Many households want their floors swept and vacuumed every day without doing it themselves. They need a round robot vacuum with lidar: it maps the rooms, cleans hard floors and short carpet, copes with hair and dust, passes between chair legs and under sofas, and recharges itself. It must stop at stairs. Customers also expect ultraviolet treatment of the floor, with the light off whenever the robot is lifted.

The buyer moulds and assembles small household appliances. Its largest press closes with 450 t, and its line works with hand-held screwdrivers and hand presses.

The robot must fit two existing 24 V docks. It enters the charging dock nose first; the contacts stand 77 mm apart, 45 mm behind the nose. It backs into the emptying dock, whose contacts stand 76 mm apart, 70 mm in from the tail. That dock's suction mouth, 25 mm in from the tail, pulls 10 kPa.

| Need | Target or limit |
|---|---|
| Volume | 50,000 a year |
| Rigid outline | turns on the spot within 370 mm |
| Height | at most 110 mm |
| Mass | at most 3.5 kg |
| Dirt held | at least 0.45 l |
| Quiet running | 3.5 h at 21 W, on the range's 14.4 V battery system |
| Suction, mouth closed | at least 3,000 Pa |
| Driving speed | at least 0.25 m/s |
| Door sills | 20 mm, the most that DIN 18040-2 allows |
| Sweeping into corners | 20 mm beyond the outline |
| Lidar's view at one time | at least 280° |
| Laser | class 1, IEC 60825-1 |
| Furniture felt at | at most 5 N |

---

**What the rooms ask**

I budget 3.0 kg, so 29.4 N rests on the floor. The hardest moment is a wheel against a 20 mm sill. With a 35 mm wheel radius the weight acts √(35² − 15²) = 31.6 mm behind the edge. Half the weight on each wheel then needs 14.7 N × 31.6 mm = 0.46 N m. On carpet I allow 4.4 N of rolling drag and 0.05 N m / 19.5 mm = 2.6 N from the roller, 7 N in all.

**Layout: turning, seeing and holding dirt**

| Choice | Alternative | Why it loses |
|---|---|---|
| Round body, 330 mm | Square-fronted body | With its front half its width ahead of the axle, it can be only 370/√2 = 262 mm wide to turn within 370 mm |
| Turret on the deck | Rangefinder in the nose | The body hides the rear half: about 180° against 280° |
| Fan amidships, ducted to the bin | Fan in the bin | A 61 × 60 × 29 mm fan takes 0.1 l, which leaves no margin on 0.45 l, and puts a motor in a part that people rinse |
| Wheels on sprung arms | Rigid wheels | The belly is 10 mm up; lying on a 20 mm sill it raises the body at least 10 mm and the wheels hang free |

Two wheels stand on the centre line, with a caster in front. The bin takes the rear, where the emptying dock reaches it. The 390 g battery lies 74 mm ahead of the axle and helps to balance it. The main board lies over the battery, notched round the lidar. The deck's cover ends at 77 mm and the turret at 98 mm.

**Grip, sills and stairs**

Each wheel's motor, gears and axle share one arm, hinged 57 mm ahead of the axle. It drops 26.6 mm. The spring pulls 8.7 N at a 44 mm lever, which gives 8.7 × 44/57 = 6.7 N at the tyre. The axle runs in two bronze bushes; 14.7 N acting 11 mm inboard of the inner one bends its 4.96 mm section to about 14 MPa.

| Axis | Needs | Drive |
|---|---|---|
| Wheel, each | 0.15 N m at 82 rpm, 1.3 W | 4 W motor, 52.9:1 |
| Main roller | 0.05 N m at 1,100 rpm, 5.8 W | 12 W motor, 7.9:1 |
| Side brush, each | 0.035 N m at 150 rpm, 0.55 W | 1.5 W motor, 45.6:1 |
| Lidar | 0.003 N m at 312 rpm, 0.1 W | 0.4 W motor, belt 7.1:1 |

The wheels push 2 × 0.15/0.035 = 8.6 N, above the 7 N of carpet. At the 0.5 N m peak the last mesh carries 0.5/0.016 = 31 N. On a 5 mm face of module 0.8 that is about 26 MPa (form factor 0.3), so the driver limits the motor current to 0.6 A.

The bumper's retaining strip has a 45° ramp up to 21.1 mm, above the sill. Three cliff sensors look down, at the nose and 76° to each side. The front one is at least 23 mm ahead of the caster's contact. Stopping from 0.3 m/s at 5 m/s² takes 9 mm, plus 6 mm for a 20 ms reaction.

**Picking up, and moving the air**

The bristles reach 19.5 mm from a roller axis 18.5 mm up, so they press 1 mm into the floor. The brush deck floats 5 mm at the roller to follow carpet; a silicone bellows joins its throat to the bin. Guard, roller and bearing cap come out without tools, because hair has to be cut off.

The side brushes' centres are 136.7 mm from the body's centre. With a 54 mm sweep they reach 25 mm past the outline.

The 48 mm impeller at 30,000 rpm has a tip speed of 75 m/s. With a pressure coefficient of 0.6 it gives 0.6 × 1.2 × 75² ≈ 4,000 Pa. Air leaves the bin through its filter, crosses over the deck to the fan and goes out through a foam muffler and a grille on the left.

**Seeing and feeling**

Three posts carry the turret's roof. They block the laser over about 40° of a turn and the lens over another 40°, as the two sit 17 mm apart. Coupled coils feed the turning head, so no contact wears. The bumper moves 3.5 mm back and 2 mm to each side against two steel leaves, with a switch on each side.

**Pieces for 50,000 a year**

This volume pays for moulds throughout. The upper shell is the largest: at most 0.084 m² × 40 MPa = 3.4 MN, about 340 t, within the press. Walls are mostly 1.6 to 2.5 mm and drafted; slides are kept for grille, windows, cross holes and barbs.

| Pieces | Material | Process |
|---|---|---|
| Chassis, hatch, wheel housings, deck, guard, ducts, filter tray | ABS | injection moulding |
| Upper shell, top plate, bumper, turret cap | PC-ABS, against knocks | injection moulding |
| Bin, lid, filter hood | PC; bin and lid clear, so that dirt shows | injection moulding |
| Wheel arms and covers, roller gear case | PA6-GF30, to hold gear centres | injection moulding |
| Side brush cases | PA6 | injection moulding |
| Gears | acetal, PA6 | injection moulding, gated clear of the teeth |
| Tyres, side brushes | TPE | moulded over ABS and PA6 hubs |
| Bellows, duct sleeve; scraper, fan mount | silicone; EPDM | rubber moulding |
| Axles, caster stem | steel C10C, zinc-plated | cold heading |
| Bumper leaves; contact pads | steel 301; brass | stamping |
| Seals, muffler | foam, felt, EPDM | die cutting |

Motors, blower, battery, range core, sensors, switches, bearings, pins and screws are bought.

**Leads and docks**

Leads run round the wheel housings to plugs on the board's edge, with slack at the arms and the deck. The top has three plugs with service loops, so it can be plugged in while held 100 mm above its seat. The docks' contacts meet pads of 22 × 17 mm in front and 15 × 12 mm under the bin. Either wheel's drop switch cuts the ultraviolet lamps directly. Lifting only the nose or the tail by a few centimetres leaves both wheels on the floor, so a tilt sensor on the main board cuts the lamps too, at 4°. The tail, about 290 mm behind the caster's contact, has then risen 290 × tan 4° = 20 mm. A lower lift of one end, or a level lift by 20 mm, still leaves the lamps lit, which can harm eyes and skin. Before release a second switch on each arm must cut them as the wheel begins to drop. Lifting the nose keeps the wheels loaded, so below 165 × tan 4° = 12 mm there the lamps stay lit even with that switch; another, opened by the caster as it unloads, must close this gap, and the caster, which has only about 0.3 mm of play, needs more travel to work it. The spring's horn could work the arm's switch, as it moves 44/57 = 0.8 mm for each millimetre of drop, but the spring and leads crowd the room round it: the switch's place and lead have to be worked out. All three trip points have to be tested, and the lamps may go out on sills and in hard stops.

The emptying flap's spring holds 8 N mm. On a 38 × 7.1 mm opening, 7 mm from the hinge, it yields at 8/(270 × 7) = 4.2 kPa, under the dock's 10.

**Putting together and service**

Wheel arms, side drives, brush deck, lidar and bin are built apart. Five welds (duct lid, latch cap, filter hood, both roller ends) go beyond screwdrivers and hand presses: the buyer must say whether the line can weld; if not, these joints need glue or screws. Into the chassis go pads, caster and sensors, then arms and housings, deck, side drives, blower, duct and board. Bellows, sleeve and bin follow, then the top, bumper, battery and hatch, and last the brushes, roller and guard. Four screws free the hatch for a new battery; the lidar belt is changed with the top off.

**Check against the brief**

| Target | Verdict |
|---|---|
| Volume | met: hard tooling throughout, within the 450 t press |
| 370 mm outline | met, 330.4 mm |
| 110 mm height | met, 98 mm |
| 3.5 kg | met, 3.0 kg by budget |
| 0.45 l | met, about 0.55 l: 0.81 l chamber less 0.19 l filter box and 0.07 l for recess, latch and sloping floor |
| 3.5 h at 21 W | to be tested: new cells hold 14.4 × 5.2 / 21 = 3.57 h, but the low-battery cut-off and ageing can use up the 2% margin; the pack then needs cells of higher capacity |
| 3,000 Pa | to be tested; about 4,000 estimated |
| 0.25 m/s | met, 0.30 m/s |
| 20 mm sill | to be tested: the 0.5 N m peak is only 8% above the 0.46 needed, on a budgeted mass, and must be measured at 0.6 A; on a smooth tyre static grip would need a friction of 2.1, about twice what rubber gives, and momentum holds ½ × 3.0 × 0.30² = 0.14 J of the 29.4 × 0.020 = 0.59 J for the lift, so it relies on tread blocks. If the tread's two halves were offset by half a block, one of them would always ride on the edge, so the grooves run straight across, 5 mm wide and 3 mm deep. A sharp edge enters one by 5/(31.6/15 + 15/31.6) = 1.9 mm; a block then stands on the sill's flat top, which carries the wheel's 14.7 N without friction. With a shear modulus of 1 MPa the block gives way by 14.7 × 3/(4 × 20 × 1) = 0.6 mm, so it stays on. Rounded edges leave less hold; the grooves' size has to be tested, and may cost noise on hard floors |
| Corners, 20 mm | met, 25 mm |
| 280° view | to be tested: 360 − 2 × 40 = about 280°, without margin; slimmer posts if it falls short |
| Class 1 laser | specified for the bought range core; the supplier's certificate has to show it |
| 5 N contact | to be tested; 2 to 4 N estimated |
| Ultraviolet treatment | not shown: a spot passes the 9 mm windows in 30 ms, and they span 82 mm of the 145 mm mouth; the dose has to be worked out |
| Stairs; light off when lifted | to be tested; light not met in a low lift, whether level or of one end by less than about 20 mm |
| Docks | contacts met: pads 77 mm apart, 46 mm behind the nose, and 76 mm apart, 70 mm in from the tail; the charger runs from 24 V; emptying to be tested |

Two changes needed before release are not yet in the model: the second switch on each wheel arm and the switch at the caster.

These weak spots stay open:

- The fan's outlet, 189 mm², and the grille, 194 mm², are the tightest places in the air path and cost flow; both must grow if pick-up suffers.
- The flap's opening is only 7.1 mm deep, so clumps may bridge it; if they do in trials, it must be deepened.
- No cliff sensor looks down at the tail, so the robot may only back over floor that it has just crossed. The controller must enforce this, docking included, or the tail needs a sensor.
- The last two meshes of the side brush drives run acetal on acetal, and one of their pins is held at its foot alone; their life needs a test.

design.py (build123d, millimetres) builds the pieces and their assembly, and ends with product, the parts list, where each made piece names the folder of its shop programs. Its other words: bodies: what moves as one, the first standing still; joins: how the copies of a body hold; joints: a tree, each at 0 in the pose drawn; stops: copies that meet at the end of a range; couples: gears, screws, belts and cables; rolls: how it runs on the floor; springs: their two ends; cables: drawn only; order: each copy with the way it comes from, and how far; show: about six seconds of the product at work; along: threaded on before the wire is fixed; bends: pressed aside as the other moves; limbs: a latch, tab or flap that bends as part of its piece; yearly: how many are made in a year; spec: the ratings, loads, sizes and flows of such a product; drives: what moves each axis. Part 1 of 4:

FILE: design.py
"""Round lidar robot vacuum. The nose points to -y, the robot's left is +x, the origin lies under the wheel axle."""

from functools import cache
from itertools import accumulate
from math import acos, atan2, cos, degrees, hypot, pi, radians, sin, sqrt, tan

from build123d import *


SIDES = (1, -1)  # left, right
SKIN, WALL, DRAFT = 2.5, 2, 0.6
PILOT = {2.9: 2.3, 2.5: 2.0, 2.2: 1.75, 1.7: 1.35}  # holes for thread-forming screws
CLEAR = {3: 3.2, 2.9: 3.2, 2.5: 2.8, 2.2: 2.5, 2: 2.3}
PLAY = 0.1  # on each side of a module in its pocket
SINK_D, SINK_H = 4.7, 1.1  # head of the countersunk 2.5 screws
LEAD = 0.3  # lead-in chamfer of bores and shafts

# Chassis, shell and bumper
BODY_R, RIM_Z, TOP_Z, SHOULDER_R = 163.5, 20, 77, 7
FLOOR_Z, FLAT_R, PARTING_Z = 10, 137, 19.7
FLOOR_TOP = FLOOR_Z + SKIN
NOSE_R, FLANGE_R, FLANGE_Z, FLANGE_TOP = 150, 157, 19.3, 21.3
SPLIT_Y, DECK_Z, DECK_TOP, PLATE_R = 10, 72.5, 75, 151.2
SKIRT_R, SKIRT_Z, SKID_R = 156.7, 42, 157.9  # the front frame behind the bumper
FRAME_ARCS = [(18.5, 26), (34, 40), (45, 48.5), (56.5, 64)]  # its lower half, in degrees from the nose
RIBS, RIB_TOP = [(73, 94, -60, -58.4), (73, 94, -40, -38.4), (59.2, 60.8, -136, -117), (103.2, 104.8, 38, 64), (124, 138, 75.2, 76.8)], 19
WEBS, WEB_TOP, SILL, SILL_TOP = [(59, 61, -109, -94), (105, 116, 75, 77)], 50, (-68, 68, 7.4, 9.4), 26
TOWERS, TOWER_TOP = [(60, -113), (147, 20), (120, 76)], 62
CLIPS, CLIP_W = [(146, -15, 66.5, 0.8), (50, -136, 66.5, 0.8), (60, 130, 70, 0.45)], 8  # x, y, z and depth of each barb
GRILLE_Y, GRILLE_Z, GRILLE_PITCH, GRILLE_COUNT, GRILLE_SLOT, GRILLE_W = 67, 39, (6.2, 4.5), 5, (4.6, 2), 26.4
BUMPER_R, BUMPER_Z, BUMPER_END, BUMPER_TRAVEL, LIP_Z = 164.3, 21.5, 6, 3.5, 74.2
BUMPER_LEAN, BUMPER_SWAY = 1.6, 2  # it also gives way to each side
BAND_R, BAND_T, BAND_Z, BAND_TOP, BAND_END = 162.2, 0.8, 56, 72, -24
FENDER_R, FENDER_Z, FENDER_TOP, FENDER_END = 165.2, 27, 33, -44
STRIP_R, STRIP_Z, STRIP_TOP, STRIP_RAMP = 154.5, 16.5, 19, 4.6  # the 45 degree ramp ends above a 20 mm sill
STRIP_SCREW_R, STRIP_ANGLES, STRIP_SEAT_D, STRIP_SEAT_Z, STRIP_BOSS_D, STRIP_BOSS_TOP = 160.2, (8, 52, 89), 7.2, 19.3, 5.2, 29.5
PEG_X, PEG_Y, PEG_W, PEG_L = 154, -6, 3, 8  # the bumper's guides and stops
LEAF_ANGLE, LEAF_R, LEAF_Z, LEAF_T, LEAF_W = 15, 142.6, 24, 0.3, 8
LEAF_FOOT, LEAF_BEND_R, LEAF_RISE, LEAF_LENGTH, LEAF_TIP_BEND, LEAF_TIP = (-4.5, 5), 1.5, 66, 28.2, 40, 2.5
LEAF_TOUCH_Z = 51.5
BUMP_ANGLE, BUMP_R, BUMP_Z, SWITCH, SWITCH_HOLES = 30, 150.9, 24.8, (12.8, 6.5, 5.8), 6.5
LEVER_X, LEVER_T, LEVER_W, LEVER_L, LEVER_RISE = -5.8, 0.2, 3.6, 12.5, 15

# Underside
HATCH, HATCH_SCREWS = (-78.5, 78.5, -105, -15.5), [(50, -100.6), (67, -21)]
POCKET, POCKET_TOP = (-74, 74, -93.6, -54.4), 51.9
BATTERY, BATTERY_AT = (133, 38, 38), (-6, -74, 32.2)
SOCKET_AT, SOCKET, SOCKET_PITCH, SOCKET_LATCH = (68, -80), (-3.7, 4.8, -5.9, 5.9), 3.96, 2  # JST B3P-VH about its pins; the latch faces the open pocket
PAD_T, PAD_TAB, PAD_FOLD, PAD_BEND_R = 0.4, 4, 2.5, 0.4
PAD_RAMP = [(25, -131), (22, -144), (52, -136.5), (50, -131)]  # leads the dock's contact onto the pad
FRONT_PAD, FRONT_PAD_AT, PANEL, PANEL_Z, PANEL_TOP = (22, 17), (38.5, -119.5), (-53.5, 53.5, -132, -107.2), 9.6, 13
REAR_PAD, REAR_PAD_AT, PAD_SEAL_FREE, PAD_SEAL_T = (15, 12), (38, 93.5), 1.5, 1.2  # the pad squeezes its seal by a fifth
UV, UV_AT, UV_PANE_Z, UV_TOP = (41, 9), (42, -4), 10.8, 15
CLIFF, CLIFF_SEAT_Z, CLIFFS = (24, 8), 18.3, [(148.8, 0), (150.5, 76), (150.5, -76)]  # radius, angle from the nose
CLIFF_EAR, CLIFF_EAR_Z = (15.8, 0), 26.3
SPEAKER_AT, SPEAKER_D, SPEAKER_Z = (123, 56), 20, 16
CASTER_Y, CASTER_WELL_D, CASTER_ROOF, CASTER_SOCKET_TOP, CASTER_TRAIL, CASTER_R, CASTER_W = -119, 47.4, 29, 41, 6, 10, 20
CASTER_PIN, CASTER_CLIP = (2.5, 28), 0.4  # the pin clips into slots that are so much narrower
STEM_D, STEM_Z, STEM_GROOVE, STEM_TOP = 4, 21.2, (3.2, 41.2, 41.85), 43.5

# Gears: module, teeth, profile shift
BACKLASH, PIN_D, PIN_BORE, PIN_SEAT = 0.06, 2, 2.1, 1.95
STIFF_FIT, PIN_FOOT = 0.015, -1.7  # the interference that PC, ABS and glass-filled nylon bear
SHAFT_END = 6.8  # above the motor's face; the pinion's blind bore stops on it
PINION, WHEEL_1 = (0.5, 11, 0.3), (0.5, 47, -0.3)
PINION_1, WHEEL_2 = (0.6, 14, 0.3), (0.6, 52, -0.3)
PINION_2, WHEEL_3 = (0.8, 12, 0.3), (0.8, 40, -0.3)
IDLER, ROLLER_WHEEL = (0.6, 36, -0.3), (0.6, 26, 0.3)
SIDE_WHEEL, SIDE_OUTPUT = (0.5, 38, -0.3), (0.5, 42, -0.3)
CASE_H, LOW_PLANE, HIGH_PLANE = 12.5, (2.6, 7.6), (8, 11.5)  # heights above a gear case's motor face


def centres(a, b):
    return a[0] * (a[1] + b[1]) / 2


def step_down(pinion, wheel):
    return wheel[1] / pinion[1]


# Wheel modules; the arm's x runs from its motor to the axle
WHEEL_X, WHEEL_R, WHEEL_W, TYRE_SEAT_R, TREAD_R, TREAD_BLOCKS = 107, 35, 20, 28.5, 32, 24
ARM_X, ARM_TILT, ARM_DROP, ARM_MID = 118, 8.3, 26.5, 8
PIVOT, PIVOT_D, LUGS = (-57, 24), 4, [(114.1, 117.7), (133.8, 137.4)]
GEAR_2_X = -centres(PINION_2, WHEEL_3)
GEAR_1_X = GEAR_2_X - centres(PINION_1, WHEEL_2)
MOTOR_X = GEAR_1_X - centres(PINION, WHEEL_1)
ARM_LOBES = [(0, 0, 19.3), (GEAR_2_X, 0, 18.8), (MOTOR_X, 0, 14.2), (GEAR_2_X, 0, 18.8)]
ARM_SCREWS = [(x, s * y) for x, y in ((-11.5, 17.8), (-45, 15)) for s in SIDES]
HORN, HORN_R, HOOK_Y, SPRING_D, SPRING_WIRE = (-63, 68), 3.4, 17, 6.4, 0.7
SPRING_Y = HORN[0] + HORN_R
SPRING_L = HOOK_Y - SPRING_Y
AXLE_D, AXLE_ENDS, AXLE_KNURLS = 4.96, (-18, 16.3), [(4.6, -18, -3), (5.6, 2.1, 12.4)]
BUSH, ROLLER_BUSH, BUSH_FLANGE = (5, 8, 4), (8, 11, 4), 1
WELL_X, WELL_Y = (94.8, 119.2, 135.2), (-70.5, -46, -37.4, 21.2, 37)  # about 2 clear of the tyre all round
WELL_ROOF, ARCH_ROOF, SLOT_END, STOP_Z = 60, 71.7, -40.95, 56.82
WELL_SCREWS, DROP_SWITCH_AT = [(118, -77.5), (128, 28.5), (104, 44)], (102, -47, 20)
FACE_370, FACE_385, FACE_300 = (6.4, 17, 3, 2), (10, 16, 2.5, 2.3), (6.4, 16, 2, 2)  # motor faces: pilot, screw spacing, screw, shaft

# Side brushes; the drive's x runs from its first gear to the brush
BRUSH_AT, BRUSH_R, BRUSH_HUB_D, BRUSH_ARM_R, BRUSH_Z, BRUSH_TOP = (102, -91), 54, 23, 26.5, 3, 7.2
TUFT_ROOT, TUFT_DIP, TUFT_BEND_R, TUFT = (17.5, 4.5), 12, 75, (4.4, 1.4)  # straight, the bristles would end 3.3 under the floor
HUB_D, HUB_FLANGE, NUB_Z, NUB, NUB_W = 9, (17, 4.2, 5.8), (11, 13), 0.45, 1.4  # the hard hub and the nubs that it snaps over
BRUSH_TURNS = (-5, -85)  # where the first arm of each brush points
DOME_AT, DOME_R, DOME_Z = (101, -86), 22.5, 7.8
SIDE_TURN, SIDE_FLOOR, SIDE_TOP, SIDE_WALL, SIDE_EAR = 40, 22, 36.6, 1.8, 17.5
SIDE_2_X = -centres(PINION, SIDE_OUTPUT)
SIDE_1_X = SIDE_2_X - centres(PINION, SIDE_WHEEL)
SIDE_LOBES = [(0, 0, 13.4), (SIDE_1_X, 0, 12.4)]
SIDE_GEAR_Z, SIDE_PIN_Z, SQUARE, SQUARE_Z, SNOUT_Z = (27.5, 23.9), (23, 17), 4.1, (5.6, 14.4), 15.6

# Brush deck
ROLLER_Y, ROLLER_Z, CORE_R, CORE_X, CORE_BORE, CHEVRON = 33, 18.5, 10, (-72.5, 68.5), 12.6, 30
BRISTLE_R, BLADE_R = ROLLER_Z + 1, ROLLER_Z + 0.5  # both are pressed on the floor along their whole length
GROOVE_R, GROOVE_W, ANCHORS, ANCHOR_L, ANCHOR_BARB = 7.6, 2.2, (9, 26, 43, 60), 5, 0.8  # anchors of the blades, from the middle
DECK_X, TROUGH_R, TROUGH_Z = (-78, 85.5), 20.3, 7
DECK_PIVOT, DECK_FLOAT, DECK_ARM, TRUNNION_D, TRUNNION_X = (-22, 21.5), 5.2, (71.5, 75), 4.4, 84.5
SADDLE_TOP, SADDLE_SCREW = 23.8, (83, -28)
DRIVE_TILT, DRIVE_SCREWS = 38, [(33, 43.3), (0, 21.5)]
IDLER_X = -centres(IDLER, ROLLER_WHEEL)
DRIVE_1_X = IDLER_X - centres(PINION_1, IDLER)
DRIVE_MOTOR_X = DRIVE_1_X - centres(PINION, WHEEL_1)
DRIVE_LOBES = [(0, 0, 11.4), (IDLER_X, 0, 13.9), (DRIVE_1_X, 0, 14.8), (DRIVE_MOTOR_X, 0, 14.4), (DRIVE_1_X, 0, 14.8), (IDLER_X, 0, 13.9)]
DRIVE_NOSE_SCREW, HEX_AF, CAP_X, CAP_W = (DRIVE_MOTOR_X - 15.2, 0), 6, (71, 78.6), 14
CHEEK_X, ROLLER_SLIDE = 75.4, 4.7  # the roller slides off its hexagon, then drops out
GUARD, GUARD_Z, MOUTH = (-81, 86, 10.5, 65.5), 3, (-75, 70, 15, 53)
MOUTH_X = (MOUTH[0] + MOUTH[1]) / 2
GUARD_LATCHES, GUARD_HOOKS, SHELF_Y, SHELF_TOP, SHELF_T = [MOUTH_X + s * 42.5 for s in SIDES], [MOUTH_X + s * 50 for s in SIDES], 66.3, 12, 2.4
CLASP_W, CLASP_Y, CLASP_T, CLASP_TOP, CLASP_BARB = 14, (59.7, 62.6, 63.9), 1.3, 21, 0.75  # the guard's U-springs: fixed leg, top and tip of the free leg
GRIP_W, GRIP_NOTCH = 18, 27  # the free leg's tip, and the notch that a finger finds it in
GUARD_LUGS, LUG_TOP = [(x, x + WALL, 46, 50) for x in (DECK_X[0], DECK_X[1] - WALL)], 9.4
GUARD_SCREWS = [(MOUTH_X + s * x, 58.6) for x in (21.5, 60.5) for s in SIDES]
PORT, PORT_END, THROAT_END, THROAT_Z, PORT_WALL = (50, 16), 61, 57.5, 27, 1.6  # throat and duct mouth
BOOT_T, BOOT_FOLD, BOOT_RIM, LIP_Y, LIP_T, LIP_GRIP = 0.6, 3.6, 6, 65.8, 0.6, -0.45  # bellows, and the lips round the bin's collars

# Fan and duct
FAN_AT, FAN_R, FAN_Z, FAN_TOP, FAN_CAN_R, FAN_CAN_Z, FAN_OUT_X, FAN_OUT_W = (45, -22), 30, 30, 46, 17, 20, 76, 18
FAN_OUT_Y = FAN_AT[1] + FAN_R - FAN_OUT_W / 2
DUCT_Z, DUCT_MOUTH_X, DUCT_SCREWS, RISER = 49, 41, [(19, -47.5), (71, -47.5)], (77.5, 92, -20, 10)
DUCT_TOP = DUCT_Z + PORT[1] - PORT_WALL
EXHAUST_ANGLE, EXHAUST, EXHAUST_Z = 24, (128, 157.5, -15, 13), 27

# Lidar and key
LIDAR_Y, TURRET_R, TURRET_Z, TURRET_TOP, TRIM_D, TRIM_T, SLOT_Z = -45, 36, 73, 98, 63, 0.5, (82, 89.5)
TURRET_SCREW_R, LIDAR_Z, LIDAR_MOTOR_Y, LIDAR_SCREWS = 40.3, 60, 43, [(38, -5), (19, 42)]
BELT_Z, BELT_CORD, HEAD_PULLEY_R, MOTOR_PULLEY_R, PLATTER_Z, HEAD_R, HOOD_TOP = 68.8, 1.5, 24, 3.4, 72, 30, 94.6
LIDAR_BEARING, LIDAR_BEARING_Z, HOOD_SCREW_X, CORE_SCREW_X = (17, 26, 5), 63, 27.2, 15
FORK, FORK_AT, RACE_SCREWS, POSTS = (5, 8), (0, -20), (15.4, 0), (3, 14.2, 28.5)  # posts: half the front one, and where the side and rear windows end
KEY_Y, KEY, KEY_TOP, KEY_SWITCH_Y, KEY_SCREW_X, KEY_BOARD_Z, KEY_TRAVEL = -112, (25, 37), 77.4, 7.5, 19, 66.4, 0.25
KEY_BOARD, KEY_PLUG_Y, KEY_PLAY = (58, 30), -8, 0.3
RECEIVERS, RECEIVER, WALL_SENSOR_AT, WALL_SENSOR, SENSOR_Z = [(143, 0), (152.8, 132.4), (152.8, -132.4)], (7, 6), (145.5, -51), (16, 8), 59
SENSOR_EAR, SENSOR_EAR_Z = 2.6, 67.5

# Main board
BOARD_Z, BOARD_T, BOARD_SCREWS, SHIELD_Z = 54.5, 1.6, [(77, -76), (-77, -76), (0, -129.5)], 62.4
SHIELD_SCREWS, SHIELD_EDGE = [(36, -97.6), (-36, -97.6)], [(62, -80), (62, -94), (42, -94), (42, -125)]
TILT_SENSOR, TILT_SENSOR_AT = (3, 3, 1), (0, -100)
BOARD_EDGE, BOARD_NOTCH_R = [(88, -62), (88, -80), (74, -90), (74, -103), (52, -103), (52, -126), (44, -134)], 34
PLUGS = {  # the middle of each socket's mouth on the board's edge, and the way that it faces
    "left wheel": (78, -62, 90), "fan": (59.5, -62, 90), "left rear": (41, -62, 90),
    "right wheel": (-78, -62, 90), "right rear": (-61.5, -62, 90), "roller": (-49, -62, 90), "lidar": (-37.5, -62, 90),
    "left brush": (74, -98, 0), "right brush": (-74, -98, 180),
    "key": (9.5, -134, 270), "left front": (20.5, -134, 270), "top": (-11.5, -134, 270), "right front": (-24.5, -134, 270), "dock": (-37, -134, 270),
}

# Bin
BIN_X, BIN_Y, BIN_TOP, BIN_R, BIN_FLARE_Y, WING_Y, LID_Z = 98, 67.3, 67, 163.2, 114, 104.4, 65
BULKHEAD_Y, BAY_X, RAIL_X, RAIL_Y = (63.6, 66.6), (102.9, 106), 102.3, (69.5, 113)
RAIL_NOSE, RAIL_LEAD = 7, 3.5  # the rails' noses turn up and in
LID_HINGE, LID_R, LID_OPEN, HINGE_LUG, KNUCKLE, LAND_Z = (65, 64), 2.4, 219, (88, 94), (73.7, 87.7), 64
CATCH_Y, CATCH_W, CATCH_X, CATCH_Z, CATCH_OPEN = 96, 16, 97.9, 53.7, 6
CATCH_LIP = (2.9, 48)  # how far the finger lip flares out, and where it ends
FOAM_T, FOAM_GAP, COLLAR_Y, COLLAR_TAPER = 1.5, 1, 64.6, 16  # flat seals are squeezed by a third
MAGNET, MAGNET_AT = (5, 5), (-92, 80)
BIN_SENSOR, BIN_SENSOR_AT = (3, 10, 9), (-108.4, 83, 14)
TRAY, TRAY_Z, TRAY_TOP, FILTER_Z = (-68, 68, 69.4, 120), 37, 57, (38.6, 39.1, 42.1, 51)
HOOD_PEGS = [(-50, 84), (50, 106), (-50, 106)]  # they let the hood onto the lid one way only
TAB_Y, TAB_W, TAB_Z, TAB_BARB = 100, 14, (43, 54, 62), 0.75  # the tray's spring tabs, off its middle: root, catch and top
INLET_Z, OUTLET, OUTLET_AT = THROAT_Z + 3.6, (48, 11), (DUCT_MOUTH_X, DUCT_Z + PORT[1] / 2)
RECESS_Z, FLAP_HINGE, FLAP_X, FLAP_Y, FLAP_OPEN, KEEPER_SCREW = 19.5, (145, 17.15), 21, 133, 55, (24.5, 151)
LATCH, LATCH_Z, LATCH_TRAVEL, LATCH_SPRING, LATCH_SPRING_AT, LATCH_SPRING_L = (-10, 10, 150.2, 159.8), 50, 3.2, (4.6, 0.45), (0, 154.5, 44), 19
HOOK, HOOK_W, LEDGE_W, LEDGE_Y = (156, 159.6), 12, 17.2, 165  # the hook stands 0.9 clear of the shell's rim; the ledge takes a fingertip
STUD_X, STUD_Z, STUD_D, STUD_HEAD = 88, 40, 2.5, 0.9
STUD_FACE = BIN_Y + (STUD_Z - RIM_Z) * tan(radians(DRAFT))
SPRING_PIN_D, SPRING_PIN_FLANGE = 4, (5.2, 1.2)  # its diameter, and the depth of its seat behind the tip


# Sketches


def rect(x0, x1, y0, y1, r=0):
    with BuildSketch() as sketch:
        with Locations(((x0 + x1) / 2, (y0 + y1) / 2)):
            if r:
                RectangleRounded(abs(x1 - x0), abs(y1 - y0), r)
            else:
                Rectangle(abs(x1 - x0), abs(y1 - y0))
    return sketch.sketch


def patch(size, at=(0, 0), r=0, grow=0):
    """A rectangle by its size and its middle."""
    return grown((at[0] - size[0] / 2, at[0] + size[0] / 2, at[1] - size[1] / 2, at[1] + size[1] / 2), grow, r)


def grown(box, by, r=0):
    return rect(box[0] - by, box[1] + by, box[2] - by, box[3] + by, r)


def discs(d, *places):
    with BuildSketch() as sketch:
        with Locations(*(tuple(p) for p in places or [(0, 0)])):
            Circle(d / 2)
    return sketch.sketch


def annulus(outer, inner, at=(0, 0)):
    return discs(outer, at) - discs(inner, at)


def polygon(points, r=0):
    area = sum(a[0] * b[1] - b[0] * a[1] for a, b in zip(points, [*points[1:], points[0]]))
    with BuildSketch() as sketch:
        Polygon(*(points if area > 0 else points[::-1]), align=None)
        if r:
            fillet(sketch.vertices(), r)
    return sketch.sketch


def hexagon(across):
    return polygon([polar(across / sqrt(3), 60 * k) for k in range(6)])


def oval(width, length):
    return hull([(0, (length - width) / 2, width / 2), (0, (width - length) / 2, width / 2)])


def hull(circles, grow=0):
    """A taut line round circles (x, y, r), given counter-clockwise."""
    circles = [(x, y, r + grow) for x, y, r in circles]
    pairs = list(zip(circles, circles[1:] + circles[:1]))
    normals = [degrees(atan2(b[1] - a[1], b[0] - a[0]) - acos((a[2] - b[2]) / hypot(b[0] - a[0], b[1] - a[1]))) for a, b in pairs]
    with BuildSketch() as sketch:
        with BuildLine():
            for k, (a, b) in enumerate(pairs):
                CenterArc(a[:2], a[2], normals[k - 1], (normals[k] - normals[k - 1]) % 360)
                Line(polar(a[2], normals[k], a), polar(b[2], normals[k], b))
        make_face()
    return sketch.sketch


def arch(y, z, r, foot, lean=1.5):
    """A round top on two leaning legs."""
    right, left = polar(r, lean, (y, z)), polar(r, 180 - lean, (y, z))
    spread = (right[1] - foot) * tan(radians(lean))
    with BuildSketch() as sketch:
        with BuildLine():
            ThreePointArc(right, (y, z + r), left)
            Polyline(left, (left[0] - spread, foot), (right[0] + spread, foot), right)
        make_face()
    return sketch.sketch


def teeth(gear, driven=False):
    """20 degree involute teeth. A pinion has a tooth toward +x, a driven wheel a gap toward -x."""
    module, count, shift = gear
    pitch, involute = module * count / 2, lambda a: tan(a) - a
    base, tip, root = pitch * cos(radians(20)), pitch + module * (1 + shift), pitch - module * (1.25 - shift)
    thick = module * (pi / 2 + 2 * shift * tan(radians(20))) - BACKLASH
    half = lambda r: degrees(thick / 2 / pitch + involute(radians(20)) - involute(acos(min(base / r, 1))))
    flank, edges = (root, (max(root, base) + tip) / 2, tip), []
    for k in range(count):
        mid = 360 * k / count + (180 + 180 / count) * driven
        rise, fall = ([polar(r, mid + way * half(r)) for r in flank] for way in (-1, 1))
        following = polar(root, mid + 360 / count - half(root))
        edges += [Edge.make_three_point_arc(*rise), Edge.make_line(rise[2], fall[2]), Edge.make_three_point_arc(*fall[::-1]), Edge.make_line(fall[0], following)]
    return Face(Wire(edges))


def strip(start, moves, thick, radius):
    """The section of a bent strip that starts toward +x with its underside at start; moves are (length, bend)."""
    at, heading, sides = Vector(start[0], start[1] + thick / 2), 0, {1: [], -1: []}
    beside = lambda p, a, way: p + Vector(polar(way * thick / 2, a + 90))
    ends = [Edge.make_line(beside(at, 0, 1), beside(at, 0, -1))]
    for length, bend in moves:
        to = at + Vector(polar(length, heading))
        inward = 90 if bend > 0 else -90
        centre = to + Vector(polar(radius + thick / 2, heading + inward))
        arc = [(centre + Vector(polar(radius + thick / 2, heading + bend * f - inward)), heading + bend * f) for f in (0, 0.5, 1)]
        for way, edges in sides.items():
            edges.append(Edge.make_line(beside(at, heading, way), beside(to, heading, way)))
            if bend:
                edges.append(Edge.make_three_point_arc(*(beside(p, a, way) for p, a in arc)))
        at, heading = arc[2]
    ends.append(Edge.make_line(beside(at, heading, 1), beside(at, heading, -1)))
    return Face(Wire([ends[0], *sides[1], ends[1], *sides[-1][::-1]]))


def both(sketch):
    """A sketch and its mirror image on the robot's other side."""
    return [*sketch.faces(), *sketch.mirror(Plane.YZ).faces()]


# Places


def polar(r, angle, about=(0, 0)):
    return about[0] + r * cos(radians(angle)), about[1] + r * sin(radians(angle))


def paired(*points):
    return [(s * x, y) for x, y in points for s in SIDES]


def rim(r, angle, z=0):
    """A place at radius r, an angle to the left of the nose; its -y looks outward."""
    return Rot(0, 0, angle) * Pos(0, -r, z)


def flat(place):
    return tuple(place.position)[:2]


ACROSS, ALONG, RADIAL = Plane.YZ, Plane.XZ, Plane.XZ  # sketches in (y, z) drawn along x; in (x, z) drawn along -y; in (r, z)
FLIP = Rot(180, 0, 0)


def case_plane(x, y, z, tilt):
    """A gear case's frame: z outboard, x down its train to the output."""
    return Plane((x, y, z), (0, cos(radians(tilt)), -sin(radians(tilt))), (1 if x > 0 else -1, 0, 0))


def on_case(plane, point):
    return tuple(plane.to_local_coords(Vector(plane.origin.X, *point)))[:2]


ARMS = {s: case_plane(s * ARM_X, 0, WHEEL_R, ARM_TILT) for s in SIDES}
DRIVE = case_plane(DECK_X[0], ROLLER_Y, ROLLER_Z, DRIVE_TILT)
SIDE_DRIVES = {s: Pos(s * BRUSH_AT[0], BRUSH_AT[1]) * Rot(0, 0, 90 - s * (90 - SIDE_TURN)) for s in SIDES}
SIDE_SCREWS = [flat(SIDE_DRIVES[s] * Pos(SIDE_2_X, way * SIDE_EAR)) for s in SIDES for way in SIDES]
STRIP_SCREWS = [flat(rim(STRIP_SCREW_R, s * a)) for a in STRIP_ANGLES for s in SIDES]
CLIFF_PLACES = [rim(r, angle) * Rot(0, 0, 180 * (angle < 0)) for r, angle in CLIFFS]
CLIFF_SCREWS = [flat(place * Pos(*CLIFF_EAR)) for place in CLIFF_PLACES]
BUMP_SCREWS, BUMP_POSTS = ([flat(rim(BUMP_R + 1.6, s * BUMP_ANGLE) * Pos(way * s * SWITCH_HOLES / 2, 0)) for s in SIDES] for way in SIDES)
SENSORS = [(rim(*at), RECEIVER) for at in RECEIVERS] + [(rim(*WALL_SENSOR_AT), WALL_SENSOR)]
SENSOR_SCREWS = [flat(place * Pos(0, size[1] / 2 + SENSOR_EAR)) for place, size in SENSORS]
TURRET_SCREWS = [polar(TURRET_SCREW_R, 45 + 90 * k) for k in range(4)]


# Features


def drafted(sketch, z0, z1, angle=DRAFT, on=Plane.XY):
    """The sketch at height z0, extruded to z1 and narrowing by the draft angle on its way."""
    solids = []
    for face in [f for s in (sketch if isinstance(sketch, list) else [sketch]) for f in s.faces()]:
        solid = Solid.extrude(Pos(0, 0, z0) * face, (0, 0, z1 - z0))
        if angle:
            walls = [f for f in solid.faces() if abs(f.normal_at().Z) < 0.5]
            solid = solid.draft(walls, Plane((0, 0, z0), z_dir=(0, 0, z1 - z0)), angle)
        solids.append(on.location * solid)
    return solids


def boss(sketch, z0, z1, angle=DRAFT, on=Plane.XY):
    add(drafted(sketch, z0, z1, angle, on))


def pocket(sketch, z0, z1, angle=DRAFT, on=Plane.XY):
    add(drafted(sketch, z0, z1, angle, on), mode=Mode.SUBTRACT)


def pad(sketch, z0, z1, on=Plane.XY):
    boss(sketch, z0, z1, 0, on)


def pierce(sketch, z0, z1, on=Plane.XY):
    pocket(sketch, z0, z1, 0, on)


def turned(points):
    """A solid of revolution from its (r, z) section."""
    return Solid.revolve((RADIAL * polygon(points)).face(), 360, Axis.Z)


def lead_in(d, z, way, *places):
    """Chamfers the mouths of bores that start at z and run that way."""
    cone = turned([(0, z), (d / 2 + LEAD, z), (d / 2 - LEAD, z + 2 * way * LEAD), (0, z + 2 * way * LEAD)])
    add([Pos(*p) * cone for p in places or [(0, 0)]], mode=Mode.SUBTRACT)


def bush_seat(bush, z, way):
    """The bore of a flanged bush, which is pressed in from the face at z until its flange is flush."""
    _, d, length = bush
    pierce(discs(d - 0.04), z, z + way * length)
    pierce(discs(d + 2 * BUSH_FLANGE + 0.2), z, z + way * BUSH_FLANGE)
    lead_in(d, z + way * BUSH_FLANGE, way)


def countersink(places, z, through):
    """Holes for the countersunk screws, from the face at z."""
    way = 1 if through > 0 else -1
    hole = turned([(0, z), (SINK_D / 2 + 0.05, z), (CLEAR[2.5] / 2, z + way * (SINK_H - 0.1)), (CLEAR[2.5] / 2, z + through), (0, z + through)])
    add([Pos(*p) * hole for p in places], mode=Mode.SUBTRACT)


# Chassis


def well_outline(grow, r):
    """The plan of a wheel well, on the left; its inboard wall is the thinner."""
    (x0, x1, x2), (front, _, _, arm_end, rear) = WELL_X, WELL_Y
    x0 -= 0.75 * grow
    return polygon([(x0, front - grow), (x2 + grow, front - grow), (x2 + grow, arm_end + grow), (x1 + grow, arm_end + grow), (x1 + grow, rear + grow), (x0, rear + grow)], r)


def bin_outline(grow=0, front=BIN_Y):
    x, y = BIN_X + grow, BIN_FLARE_Y - 0.4 * grow
    return polygon([(-x, front), (x, front), (x, y), (x + 15, y + 15), (x + 15, 175), (-x - 15, 175), (-x - 15, y + 15), (-x, y)])


def bay_cut():
    """The bin's bay under the parting, with the gap for the guard's rear edge and the arches over the boot and the guard's clasps."""
    across = lambda x, width: rect(x - width / 2, x + width / 2, BULKHEAD_Y[0] - 1, BIN_Y)
    bay = bin_outline(0.7, BULKHEAD_Y[1] - 0.2) + across(sum(GUARD[:2]) / 2, GUARD[1] - GUARD[0] + 2)
    boot = drafted(across(0, PORT[0] + 2 * BOOT_RIM + 0.4), PARTING_Z, INLET_Z + PORT[1] / 2 + BOOT_RIM - 0.1, 1)
    return drafted(bay, PARTING_Z, 0, -DRAFT) + boot + drafted([across(x, CLASP_W + 6) for x in GUARD_LATCHES], PARTING_Z, CLASP_TOP + 11.5, 1)


def rod_hole(side):
    shank, head = (drafted(discs(d, PIVOT), side * x, side * 200, 0, ACROSS)[0] for d, x in ((PIVOT_D + 0.1, LUGS[0][0] - 1), (PIVOT_D + 2.4, LUGS[1][1])))
    return shank + head


def spring_pin_holes():
    places, (flange, seat) = paired((STUD_X, STUD_Z)), SPRING_PIN_FLANGE
    bores = drafted(discs(SPRING_PIN_D - 0.06, *places), -BULKHEAD_Y[0], -200, 0, ALONG)
    return [bore + flange_seat for bore, flange_seat in zip(bores, drafted(discs(flange + 0.2, *places), seat + STUD_HEAD - STUD_FACE, -200, 0, ALONG))]


def battery_stop(width, aside=0):
    """A rib that keeps the pack from its plug: one on the hatch, and one at each side of the pocket, which leave the plug's latch to a finger."""
    return patch((1.3, width), (BATTERY_AT[0] + BATTERY[0] / 2 + 1, BATTERY_AT[1] + aside))


def hatch_outline(grow=0):
    return grown(HATCH, grow, 6 + grow) - discs(CASTER_WELL_D + 2 * (WALL - grow), (0, CASTER_Y))


def pad_slots(size, at):
    return [patch((1.3, PAD_TAB + 0.4), (x + s * size[0] / 2, y)) for x, y in paired(at) for s in SIDES]

@cache
def make_chassis():
    cone = [(0, FLOOR_Z), (FLAT_R, FLOOR_Z)]
    floor = [(FLAT_R - 0.3, FLOOR_TOP), (0, FLOOR_TOP)]
    nose = [*cone, (NOSE_R - 3, 13.4), (NOSE_R - 0.1, STRIP_Z), (NOSE_R, FLANGE_Z)]  # a ramp for sills
    tail = [*cone, (BODY_R - 0.2, 19), (BODY_R - 0.2, RIM_Z)]
    ahead, behind = drafted(rect(-200, 200, -200, SPLIT_Y), 0, 80, 0), drafted(rect(-200, 200, SPLIT_Y, 200), 0, 80, 0)
    skin = (turned([*nose, (BODY_R, FLANGE_Z), (BODY_R, 80), (0, 80)]) & ahead[0]) + (turned([*tail, (BODY_R - 0.2, 80), (0, 80)]) & behind[0])
    root, cliffs = FLOOR_Z + 0.5, CLIFF_PLACES
    saddle_y = DECK_PIVOT[0]
    with BuildPart() as chassis:
        # Floor: a flange for the bumper in front, a lip for the shell behind
        add(turned([*nose, (FLANGE_R, FLANGE_Z), (FLANGE_R, FLANGE_TOP), (NOSE_R - 1.9, FLANGE_TOP), (NOSE_R - 2.2, 17.2), *floor]) & ahead[0])
        add(turned([*tail, (161.2, RIM_Z), (161.1, 22.5), (159.5, 22.5), (159.4, 19.8), *floor]) & behind[0])
        boss(both(rect(NOSE_R - 2.5, 160.5, SPLIT_Y, SPLIT_Y + WALL)), root, FLANGE_TOP, 0)
        # Towers, caster well, battery pocket, hatch seat
        boss(discs(11.4, *paired(*TOWERS)), root, TOWER_TOP)
        boss(discs(CASTER_WELL_D + 2 * WALL, (0, CASTER_Y)) + rect(-15, 15, CASTER_Y, POCKET[2]), root, CASTER_ROOF + WALL)
        boss(discs(8.4, (0, CASTER_Y)), CASTER_ROOF, CASTER_SOCKET_TOP)
        boss(grown(POCKET, WALL, 5), root, BOARD_Z - 1.2)
        pad(grown(HATCH, WALL + 0.2, 8), root, FLOOR_TOP + WALL)
        boss(discs(5.2, *paired(*HATCH_SCREWS)), FLOOR_TOP, RIM_Z)
        # Wheel wells, with lugs for the arms' rods and pockets for the drop switches
        boss(both(well_outline(WALL, 4) - well_outline(0, 2)), root, FLANGE_TOP)
        boss(discs(6.2, *paired(*WELL_SCREWS)), root, FLANGE_TOP)
        boss([f for x0, x1 in LUGS for f in both(rect(x0, x1, PIVOT[0] - 4.6, PIVOT[0] + 4.6))], root, PIVOT[1] + 4.2)
        boss(both(patch(SWITCH[::-2], DROP_SWITCH_AT, 1, 1.6)), root, DROP_SWITCH_AT[2] + 4.5)
        # Bay of the bin: bulkhead, side walls and rails; the wall inside the shell
        (y0, y1), (x0, x1) = BULKHEAD_Y, BAY_X
        boss(polygon([(-x1, y0), (x1, y0), (x1, 117.6), (x0, 117.6), (x0, y1), (-x0, y1), (-x0, 117.6), (-x1, 117.6)]), root, DECK_Z - 0.2)
        ledge = polygon([(y1 - 1, root), (RAIL_Y[1] + 3.5, root), (RAIL_Y[1] + 3.5, PARTING_Z - 1.5), (RAIL_Y[1], PARTING_Z), (y1 - 1, PARTING_Z)])
        add([solid & drafted(ledge, -200, 200, 0, ACROSS)[0] for solid in drafted(both(rect(BIN_X + 0.3, BIN_X + 2.7, y1 - 1, RAIL_Y[1] + 5)), root, PARTING_Z)])
        boss(patch(BIN_SENSOR[:2], BIN_SENSOR_AT, 1, 1.6), root, BIN_SENSOR_AT[2] + 4.5)
        inner_wall = annulus(318, 312.6) & rect(x1 - 1.5, 200, SPLIT_Y, 200)
        boss([inner_wall.mirror(Plane.YZ), inner_wall - Rot(0, 0, EXHAUST_ANGLE) * grown(EXHAUST, 3)], root, 56)
        # Floor ribs, webs of the towers, sill before the brush deck and front frame
        boss([f for rib in RIBS for f in both(rect(*rib))], root, RIB_TOP)
        boss([f for web in WEBS for f in both(rect(*web))], root, WEB_TOP)
        boss(rect(*SILL), root, SILL_TOP)
        frame = annulus(2 * SKIRT_R - 0.2, 2 * (SKIRT_R - SKIN))
        boss([f for arc in FRAME_ARCS for f in both(frame & polygon([(0, 0), *(polar(200, a - 90) for a in arc)]))], FLANGE_TOP, SKIRT_Z - 0.3)
        # Seats of the drives, boards and sensors
        boss(discs(6.2, *SIDE_SCREWS), root, SIDE_TOP - SIDE_WALL)
        boss([hull([(x, y, 3.8), (x, POCKET[3] - 2, 3.8)]) for x, y in DUCT_SCREWS], root, DUCT_Z)
        (x, y), (u, v) = BOARD_SCREWS[0], SHIELD_SCREWS[0]
        boss([discs(5.2, BOARD_SCREWS[2]), *both(hull([(x, y, 2.6), (POCKET[1], y, 2.6)])), *both(hull([(u, v, 2.6), (u, POCKET[2], 2.6)]))], root, BOARD_Z)
        pad(annulus(21.5, 18, FAN_AT), FLOOR_TOP, FAN_CAN_Z - 3)
        boss(discs(6.2, *paired(SADDLE_SCREW)), root, SADDLE_TOP)
        boss([f for a, b in ((80, 82.6), (TRUNNION_X + 0.2, TRUNNION_X + 2)) for f in both(rect(a, b, SADDLE_SCREW[1], saddle_y + 5))], root, SADDLE_TOP)
        boss([rim(LEAF_R, s * LEAF_ANGLE) * discs(6.6) for s in SIDES], root, LEAF_Z)
        boss([rim(LEAF_R, s * LEAF_ANGLE) * patch((LEAF_W + 3.2, 2)) for s in SIDES], root, LEAF_Z + 1.2)
        pierce([rim(LEAF_R, s * LEAF_ANGLE) * patch((LEAF_W + 0.3, 4)) for s in SIDES], LEAF_Z, LEAF_Z + 1.2)
        boss(discs(4.2, *BUMP_SCREWS, *BUMP_POSTS), FLANGE_TOP, BUMP_Z)
        pad(discs(1.8, *BUMP_POSTS), BUMP_Z, BUMP_Z + 3)
        boss(discs(5, *CLIFF_SCREWS), root, CLIFF_EAR_Z)
        boss([place * patch(CLIFF, r=2, grow=1.6) for place in cliffs], root, FLANGE_TOP)
        pad(both(patch(UV, UV_AT, 1, 3.2)), root, UV_TOP)
        boss(discs(SPEAKER_D + 3.6, SPEAKER_AT), root, SPEAKER_Z + 3)
        add(skin, mode=Mode.INTERSECT)
        # What stands out below: pad panel, cliff windows, domes over the side brushes
        pad(rect(*PANEL, 2), PANEL_Z, PANEL_TOP)
        add([(ramp & (Pos(0, 0, PANEL_Z - FLOOR_Z) * skin)) - Pos(0, 0, 0.3) * skin for ramp in drafted(both(polygon(PAD_RAMP)), 0, STRIP_Z - 1, 0)])
        boss([place * patch(CLIFF, r=2, grow=1.6) for place in cliffs], FLANGE_Z, STRIP_Z)
        dome = turned([(0, DOME_Z), (15, DOME_Z), (DOME_R, FLOOR_Z + 0.2), (DOME_R + 0.2, 17), (0, 17)])
        bowl = turned([(0, DOME_Z + WALL), (14.7, DOME_Z + WALL), (DOME_R - 2.2, FLOOR_TOP - 0.3), (DOME_R - 2, 17.5), (0, 17.5)])
        feet = drafted([*both(well_outline(WALL + 0.2, 4)), discs(6.6, *SIDE_SCREWS, *paired(WELL_SCREWS[0]))], 0, 20, 0)
        for solid, r, spared, mode in ((dome, NOSE_R - 0.6, [Pos(0, 0, 0.3) * skin], Mode.ADD), (bowl, NOSE_R - 2.6, feet, Mode.SUBTRACT)):
            inside = drafted(discs(2 * r), 18, 0, 1)[0]
            add([((Pos(*at) * solid) & inside).cut(*spared) for at in paired(DOME_AT)], mode=mode)
        pierce(discs(HUB_D + 2, *paired(BRUSH_AT)), 0, FLOOR_TOP)
        pierce(discs(BRUSH_HUB_D + 2, *paired(BRUSH_AT)), 0, DOME_Z + 0.4)
        # Hollows from below
        pocket(discs(7.4, *paired(*TOWERS)), FLOOR_Z, TOWER_TOP - WALL)
        pocket(discs(CASTER_WELL_D, (0, CASTER_Y)), PANEL_Z, CASTER_ROOF)
        pocket(rect(*POCKET, 3), FLOOR_Z, POCKET_TOP)
        boss([battery_stop(6, s * (BATTERY[1] / 2 - 2)) for s in SIDES], POCKET_TOP, BATTERY_AT[2] + 5)
        pierce(hatch_outline(0.2), FLOOR_Z, FLOOR_TOP)
        pocket([hull([(x, y, 2.1), (x, POCKET[3] + 3.6, 2.1)]) for x, y in DUCT_SCREWS], FLOOR_TOP, DUCT_Z - 10)
        add(bay_cut(), mode=Mode.SUBTRACT)
        pierce(bin_outline(0.7, 100), PARTING_Z, 60)
        pocket(both(annulus(340, 321.2) & rect(0, 200, WING_Y - 0.4, 200)), 15, 25, 0)
        # Openings in the floor
        (x0, x1, x2), (_, arm_front, front, arm_end, rear) = WELL_X, WELL_Y
        pierce(both(polygon([(x0 + 0.1, front), (114, front), (114, arm_front), (x2 - 0.1, arm_front), (x2 - 0.1, arm_end - 0.1), (x1 - 0.1, arm_end - 0.1), (x1 - 0.1, rear - 0.1), (x0 + 0.1, rear - 0.1)], 2)), 0, 16.5)
        pierce(rect(GUARD[0] - 1, GUARD[1] + 1, GUARD[2] - 0.8, y0) + rect(DECK_X[0] - 15.1, DECK_X[0], 20, 46), 0, FLOOR_TOP + 0.1)
        pierce(both(rect(BIN_X + 2.8, BAY_X[0] - 0.1, 75, 85)), 0, 15)
        pierce(pad_slots(FRONT_PAD, FRONT_PAD_AT), 0, 15)
        pierce(both(patch(UV, UV_AT)), 0, UV_TOP)
        pierce(both(patch(UV, UV_AT, grow=1)), UV_PANE_Z, UV_TOP)
        pierce(both(patch(UV, UV_AT, grow=1.7 + PLAY)), UV_TOP - 1.6, UV_TOP)
        pocket([place * patch(CLIFF, r=1, grow=-1) for place in cliffs], CLIFF_SEAT_Z, 12, -DRAFT)
        pierce([place * patch(CLIFF, grow=PLAY) for place in cliffs], CLIFF_SEAT_Z, FLANGE_TOP)
        pierce(discs(SPEAKER_D + 0.2, SPEAKER_AT), SPEAKER_Z, SPEAKER_Z + 3)
        add((Pos(*SPEAKER_AT) * drafted(discs(SPEAKER_D - 2), SPEAKER_Z, 10)[0]) & (Pos(0, 0, SKIN + 0.1) * skin), mode=Mode.SUBTRACT)
        pierce(discs(1.4, SPEAKER_AT, *(polar(4.6, 60 * k, SPEAKER_AT) for k in range(6))), 0, SPEAKER_Z)
        # Notches for the bumper's pegs, whose 45 degree ramps centre it again after a blow from the side; room for its screw bosses
        x, front, rear = PEG_X - PEG_W / 2, PEG_Y - PEG_L / 2, PEG_Y + PEG_L / 2 + BUMPER_TRAVEL
        pierce(both(polygon([(x, front), (BODY_R, front), (BODY_R, rear + 3.5), (x + 1.7, rear + 3.5), (x + 1.7, rear), (x - BUMPER_SWAY, rear), (x - BUMPER_SWAY, front + BUMPER_SWAY)])), FLANGE_Z, FLANGE_TOP)
        r = STRIP_SEAT_D / 2 + 0.3
        pierce([rect(x - BUMPER_SWAY - r, x + BUMPER_SWAY + r, y - r, y + BUMPER_TRAVEL + r, r + 1) for x, y in STRIP_SCREWS[:4]], FLANGE_Z, FLANGE_TOP)
        # Seats and holes from above
        pocket(rect(DUCT_MOUTH_X - PORT[0] / 2 - 2.2, DUCT_MOUTH_X + PORT[0] / 2 + 2.2, y0 - 1, BIN_Y), DECK_Z, DUCT_Z - 1.7)
        pocket(both(rect(KNUCKLE[0] - 1, HINGE_LUG[1] + 1, y0 - 1, BIN_Y)), DECK_Z, LAND_Z - LID_R - 0.8)
        pierce(both(patch(SWITCH[::-2], DROP_SWITCH_AT, grow=-STIFF_FIT)), DROP_SWITCH_AT[2], DROP_SWITCH_AT[2] + 3)
        pocket(both(patch(SWITCH[::-2], DROP_SWITCH_AT, grow=LEAD)), DROP_SWITCH_AT[2] + 4.5, DROP_SWITCH_AT[2] + 3, 11)
        pierce(patch(BIN_SENSOR[:2], BIN_SENSOR_AT, grow=-STIFF_FIT), BIN_SENSOR_AT[2], BIN_SENSOR_AT[2] + 3)
        pocket(patch(BIN_SENSOR[:2], BIN_SENSOR_AT, grow=LEAD), BIN_SENSOR_AT[2] + 4.5, BIN_SENSOR_AT[2] + 3, 11)
        pocket(both(patch(SWITCH[::-2], DROP_SWITCH_AT, grow=-0.8)), DROP_SWITCH_AT[2], FLOOR_TOP)
        slot = discs(TRUNNION_D + 0.2, DECK_PIVOT) + rect(saddle_y - TRUNNION_D / 2 - 0.1, saddle_y + TRUNNION_D / 2 + 0.1, DECK_PIVOT[1], 30)
        for s in SIDES:
            pierce(slot, s * 79, s * (TRUNNION_X + 0.2), ACROSS)
            add(rod_hole(s), mode=Mode.SUBTRACT)
        add(spring_pin_holes(), mode=Mode.SUBTRACT)
        pierce(Pos(*SOCKET_AT) * grown((SOCKET[0] - SOCKET_LATCH, *SOCKET[1:]), 0.5), POCKET_TOP, BOARD_Z)
        pierce(discs(STEM_D + 0.15, (0, CASTER_Y)), CASTER_ROOF, CASTER_SOCKET_TOP)
        pierce(discs(CLEAR[2.9], *paired(*TOWERS)), TOWER_TOP - WALL, TOWER_TOP)
        pierce(discs(PILOT[2.5], *paired(*HATCH_SCREWS)), FLOOR_TOP, RIM_Z - 1.2)
        pierce(discs(PILOT[2.2], *BOARD_SCREWS, *SHIELD_SCREWS), BOARD_Z, BOARD_Z - 12)
        pierce(discs(PILOT[2.2], *CLIFF_SCREWS), CLIFF_EAR_Z, CLIFF_EAR_Z - 5.9)
        pierce(discs(PILOT[1.7], *BUMP_SCREWS), BUMP_Z, BUMP_Z - 4.7)
        leaves = [flat(rim(LEAF_R, s * LEAF_ANGLE)) for s in SIDES]
        for places, top, depth in ((paired(*WELL_SCREWS), FLANGE_TOP, 8.6), (SIDE_SCREWS, SIDE_TOP - SIDE_WALL, 14), (DUCT_SCREWS, DUCT_Z, 10), (paired(SADDLE_SCREW), SADDLE_TOP, 11), (leaves, LEAF_Z, 10)):
            pierce(discs(PILOT[2.9], *places), top, top - depth)
    return chassis.part


def make_hatch():
    with BuildPart() as hatch:
        pad(hatch_outline(), FLOOR_Z, FLOOR_TOP)
        pierce(rect(-51, 51, -88, -31, 2), FLOOR_Z, FLOOR_Z + 0.3)  # seat of the rating label
        pad(battery_stop(BATTERY[1]), FLOOR_TOP, FLOOR_TOP + 3)
        countersink(paired(*HATCH_SCREWS), FLOOR_Z, SKIN)
    return hatch.part


def pad_moves(size, wall):
    """One half of a contact pad, from its middle: the face, a tab through the floor, and the tab's folded end."""
    return [(size[0] / 2 - PAD_T - PAD_BEND_R, 90), (wall - 2 * PAD_BEND_R, 90), (PAD_FOLD, 0)]


def contact_pad(size, wall, folded=True):
    moves = pad_moves(size, wall)
    if not folded:
        moves = [moves[0], (moves[1][0] + PAD_FOLD + pi / 2 * (PAD_BEND_R + PAD_T / 2), 0)]
    with BuildPart() as contact:
        pad(patch((size[0] - 2 * (PAD_T + PAD_BEND_R + 0.4), size[1]), r=1.5), -PAD_T, 0)
        pad(both(strip((0, -PAD_T), moves, PAD_T, PAD_BEND_R)), -PAD_TAB / 2, PAD_TAB / 2, ALONG)
    return contact.part


def make_front_pad(folded=True):
    return contact_pad(FRONT_PAD, PANEL_TOP - PANEL_Z, folded)


def make_rear_pad(folded=True):
    return contact_pad(REAR_PAD, SKIN + PAD_SEAL_T, folded)


def make_battery_pad():
    with BuildPart() as foam:
        pad(patch((110, 18), r=2), 0, 1)
    return foam.part


# Upper shell, top plate and key


def shell_cuts():
    """What the rear wall gives up to the bumper and to the bin."""
    window = polygon([(WING_Y - 0.8, 10), (200, 10), (200, BIN_TOP + 0.3), (WING_Y - 0.2, BIN_TOP + 0.3)])
    window = window.face().fillet_2d(5, [window.vertices().sort_by_distance((WING_Y, BIN_TOP))[0]])
    return drafted(rect(-200, 200, -200, SPLIT_Y + 0.5), RIM_Z - 1, 80) + drafted(window, -200, 200, 0, ACROSS)


@cache
def make_upper_shell():
    lidar, (bumper_cut, bin_cut) = (0, LIDAR_Y), shell_cuts()
    around = lambda places: [(x, y + LIDAR_Y) for x, y in places]
    with BuildPart() as shell:
        # Rear wall and rim; deck; ledge and skirt under the bumper's lip
        with BuildSketch(RADIAL) as section:
            add(polygon([(151, DECK_Z), (153.5, DECK_Z), (153.7, DECK_TOP), (160.4, DECK_TOP), (161.4, RIM_Z), (BODY_R, RIM_Z), (162.5, TOP_Z), (PLATE_R + 0.5, TOP_Z), (PLATE_R + 0.4, DECK_TOP), (151, DECK_TOP)]))
            for corner, r in (((162.5, TOP_Z), SHOULDER_R), ((160.4, DECK_TOP), SHOULDER_R - 2.1)):
                fillet(section.vertices().sort_by_distance(corner)[0], r)
        revolve(axis=Axis.Z)
        add([bumper_cut, bin_cut & drafted(rect(-200, 200, 0, 200), 0, 70, 0)[0]], mode=Mode.SUBTRACT)
        pad(discs(2 * PLATE_R + 0.4), DECK_Z, DECK_TOP)
        ledge = turned([(150.9, LIP_Z - 0.2), (150.9, DECK_Z), (SKIRT_R - 2.7, DECK_Z), (SKIRT_R - 2.3, SKIRT_Z), (SKIRT_R - 0.35, SKIRT_Z), (SKIRT_R, LIP_Z - 0.2)])
        notches = [(0, 16, 66), (WALL_SENSOR_AT[1], 22, 66), (LEAF_ANGLE, 13, 56), (-LEAF_ANGLE, 13, 56)]
        gaps = [solid for a, width, top in notches for solid in drafted(rim(SKIRT_R, a) * patch((width, 14)), SKIRT_Z - 1, top)]
        add((ledge & drafted(rect(-200, 200, -200, SPLIT_Y + 1), DECK_TOP, SKIRT_Z - 1)[0]) - gaps)
        pad(both(annulus(2 * SKID_R, 2 * SKIRT_R - 2) & rect(0, 200, -22, -7)), DECK_Z, LIP_Z - 0.2)  # skids that carry the bumper's ends as it sways
        # Sunk seat of the turret; bosses, catches and sensor seats
        pad(discs(2 * (TURRET_SCREW_R + 5.8), lidar), TURRET_Z - WALL, DECK_Z)
        boss(discs(6.4, *paired(*TOWERS)), DECK_Z, TOWER_TOP)
        boss(discs(6.4, *around(paired(*LIDAR_SCREWS))), DECK_Z, LIDAR_Z + WALL)
        boss(discs(5.2, *around(TURRET_SCREWS)), TURRET_Z - WALL, 66.5)
        boss(discs(5, *paired((KEY_SCREW_X, KEY_Y))), DECK_Z, KEY_BOARD_Z + BOARD_T)
        for x, y, z, _ in CLIPS:
            boss(both(rect(x + 0.1, x + 1.8, y - CLIP_W / 2 - 1, y + CLIP_W / 2 + 1)), DECK_Z, z)
        pad([place * patch(size, grow=1.5) for place, size in SENSORS], DECK_Z - 3, DECK_TOP)
        boss(discs(4.8, *SENSOR_SCREWS), DECK_Z, SENSOR_EAR_Z)
        boss([f for x, end in ((26, 140), (79, 125)) for f in both(rect(x, x + 1.4, 72, end))] + [rect(-80, 80, y, y + 1.4) for y in (78, 112)], DECK_Z, BIN_TOP + 0.3)  # keep the bin's lid shut
        boss(patch((PORT[0] - 10, 1.6), (DUCT_MOUTH_X, 52)), DECK_Z, DUCT_TOP + PORT_WALL)
        pierce(discs(2 * (TURRET_SCREW_R + 3.8), lidar), TURRET_Z, DECK_TOP)
        pierce(discs(2 * HEAD_R + 4, lidar), LIDAR_Z, DECK_TOP)
        pierce(Pos(0, KEY_Y) * oval(KEY[0] + 0.4, KEY[1] + 0.4), DECK_Z, DECK_TOP)
        pierce([f for x, y, _, _ in CLIPS for f in both(rect(x - 2.2, x + 0.1, y - CLIP_W / 2 - 0.2, y + CLIP_W / 2 + 0.2))], DECK_Z, DECK_TOP)
        pierce([place * patch(size, grow=PLAY) for place, size in SENSORS], DECK_Z - 3, DECK_Z)
        pierce(discs(PILOT[2.2], *SENSOR_SCREWS), SENSOR_EAR_Z, DECK_TOP - 1.2)
        pierce(both(rect(WELL_X[0] - 2, WELL_X[1] + 2.6, -19, 19, 2)), DECK_Z, DECK_Z + 1)  # room for the wheel housings
        pierce(discs(PILOT[2.9], *paired(*TOWERS), *around(paired(*LIDAR_SCREWS))), LIDAR_Z, DECK_TOP)
        pierce(discs(PILOT[2.5], *around(TURRET_SCREWS)), LIDAR_Z, DECK_TOP)
        pierce(discs(PILOT[2.2], *paired((KEY_SCREW_X, KEY_Y))), LIDAR_Z, DECK_TOP)
        # Exhaust grille in a sunk panel
        add(grille_cuts(), mode=Mode.SUBTRACT)
    return shell.part


def grille_cuts():
    with BuildSketch() as slots:
        for k in range(GRILLE_COUNT):  # every other row is set over by half a pitch
            with Locations((GRILLE_Y, GRILLE_Z + (k - GRILLE_COUNT // 2) * GRILLE_PITCH[1])), GridLocations(*GRILLE_PITCH, GRILLE_COUNT - k % 2, 1):
                Rectangle(*GRILLE_SLOT)
        add(patch((GRILLE_W, GRILLE_W), (GRILLE_Y, GRILLE_Z)), mode=Mode.INTERSECT)
    panel = drafted(patch((35, 27), (GRILLE_Y, GRILLE_Z), 2), 130, 200, 0, ACROSS)[0]
    return [panel - drafted(discs(2 * BODY_R - 0.8), RIM_Z, TOP_Z, 1)[0], *drafted(slots.sketch, 135, 200, 0, ACROSS)]


def make_top_plate():
    with BuildPart() as plate:
        add(turned([(0, DECK_TOP), (PLATE_R, DECK_TOP), (PLATE_R, TOP_Z - 0.5), (PLATE_R - 0.5, TOP_Z), (0, TOP_Z)]))
        pierce([discs(2 * TURRET_R + 0.6, (0, LIDAR_Y)), Pos(0, KEY_Y) * oval(KEY[0] + 0.6, KEY[1] + 0.6)], DECK_TOP, TOP_Z)
        for x, y, z, barb in CLIPS:
            hook = polygon([(x - 1.2, DECK_TOP), (x - 1.1, z - 2.2), (x - 0.2, z - 2.2), (x + barb, z - 0.5), (x + barb, z), (x, z), (x, DECK_TOP)])
            for face, plan in zip(both(hook), both(patch((6, CLIP_W), (x, y)))):
                add(drafted(face, -y - CLIP_W, -y + CLIP_W, 0, ALONG)[0] & drafted(plan, DECK_TOP, z - 3)[0])
    return plate.part


def make_key():
    flange = DECK_Z - KEY_PLAY
    with BuildPart() as key:
        boss(oval(*KEY), flange, KEY_TOP)
        chamfer(key.edges().group_by(Axis.Z)[-1], 0.4)
        pad(oval(KEY[0] + 3, KEY[1] + 3), flange - 1.2, flange)
        pocket(oval(KEY[0] - 3, KEY[1] - 3), flange - 1.2, KEY_TOP - 1.6)
        buttons = [(0, s * KEY_SWITCH_Y) for s in SIDES]
        boss(discs(2.8, *buttons), KEY_TOP - 1.6, KEY_BOARD_Z + BOARD_T + 3.1)
        pierce(discs(11, *buttons), KEY_TOP - 0.3, KEY_TOP)
    return key.part


def make_key_board():
    with BuildPart() as board:
        pad(patch(KEY_BOARD), 0, BOARD_T)
        pierce(discs(CLEAR[2.2], *paired((KEY_SCREW_X, 0))), 0, BOARD_T)
    return board.part


# Bumper


def bumper_r(z):
    return BUMPER_R - (z - BUMPER_Z) * tan(radians(BUMPER_LEAN))


def bumper_span():
    return drafted(rect(-200, 200, -200, BUMPER_END), BUMPER_Z, 80)[0]


def band_cuts():
    """The seat of the window band, and the openings behind it for the dock receiver and the wall sensor."""
    seat = drafted(rect(-200, 200, -200, BAND_END) - discs(2 * BAND_R), BAND_Z, BAND_TOP, 0)
    wall_x = rim(BAND_R, WALL_SENSOR_AT[1]).position.X
    return seat + [solid for x, y in ((0, -155), (wall_x, -90)) for solid in drafted(patch((14, 8), (x, SENSOR_Z + 3), 2), -y, 200, 0, ALONG)]


def make_bumper():
    with BuildPart() as bumper:
        inner = lambda z: bumper_r(z) - SKIN
        add(turned([(inner(BUMPER_Z), BUMPER_Z), (BUMPER_R, BUMPER_Z), (bumper_r(LIP_Z), LIP_Z), (160, TOP_Z), (155.2, TOP_Z), (155.2, LIP_Z), (inner(LIP_Z), LIP_Z)]))
        add(bumper_span(), mode=Mode.INTERSECT)
        pocket(polygon([(s * (inner(z) + 0.02), z) for s in SIDES for z in (BUMPER_Z - 1, LIP_Z)[::s]]), 0, -BUMPER_END, -DRAFT, ALONG)  # the ends open toward the rear
        boss(discs(STRIP_BOSS_D, *STRIP_SCREWS), STRIP_BOSS_TOP, BUMPER_Z)
        pierce(discs(PILOT[2.5], *STRIP_SCREWS), BUMPER_Z, STRIP_BOSS_TOP - 1.2)
        add(band_cuts(), mode=Mode.SUBTRACT)
    return bumper.part


def band_arc():
    return 2 * degrees(acos((0.3 - BAND_END) / BAND_R))


def make_window_band():
    with BuildPart() as band:
        with BuildSketch(RADIAL.rotated((0, 0, -90 - band_arc() / 2))):
            add(rect(BAND_R, BAND_R + BAND_T, BAND_Z + 0.1, BAND_TOP - 0.1))
        revolve(axis=Axis.Z, revolution_arc=band_arc())
    return band.part


def make_fender():
    with BuildPart() as fender:
        add(turned([(bumper_r(FENDER_Z), FENDER_Z), (FENDER_R, FENDER_Z + 0.3), (FENDER_R, FENDER_TOP - 0.3), (bumper_r(FENDER_TOP), FENDER_TOP)]))
        pierce(rect(-200, 200, FENDER_END, 200), FENDER_Z, FENDER_TOP)
    return fender.part
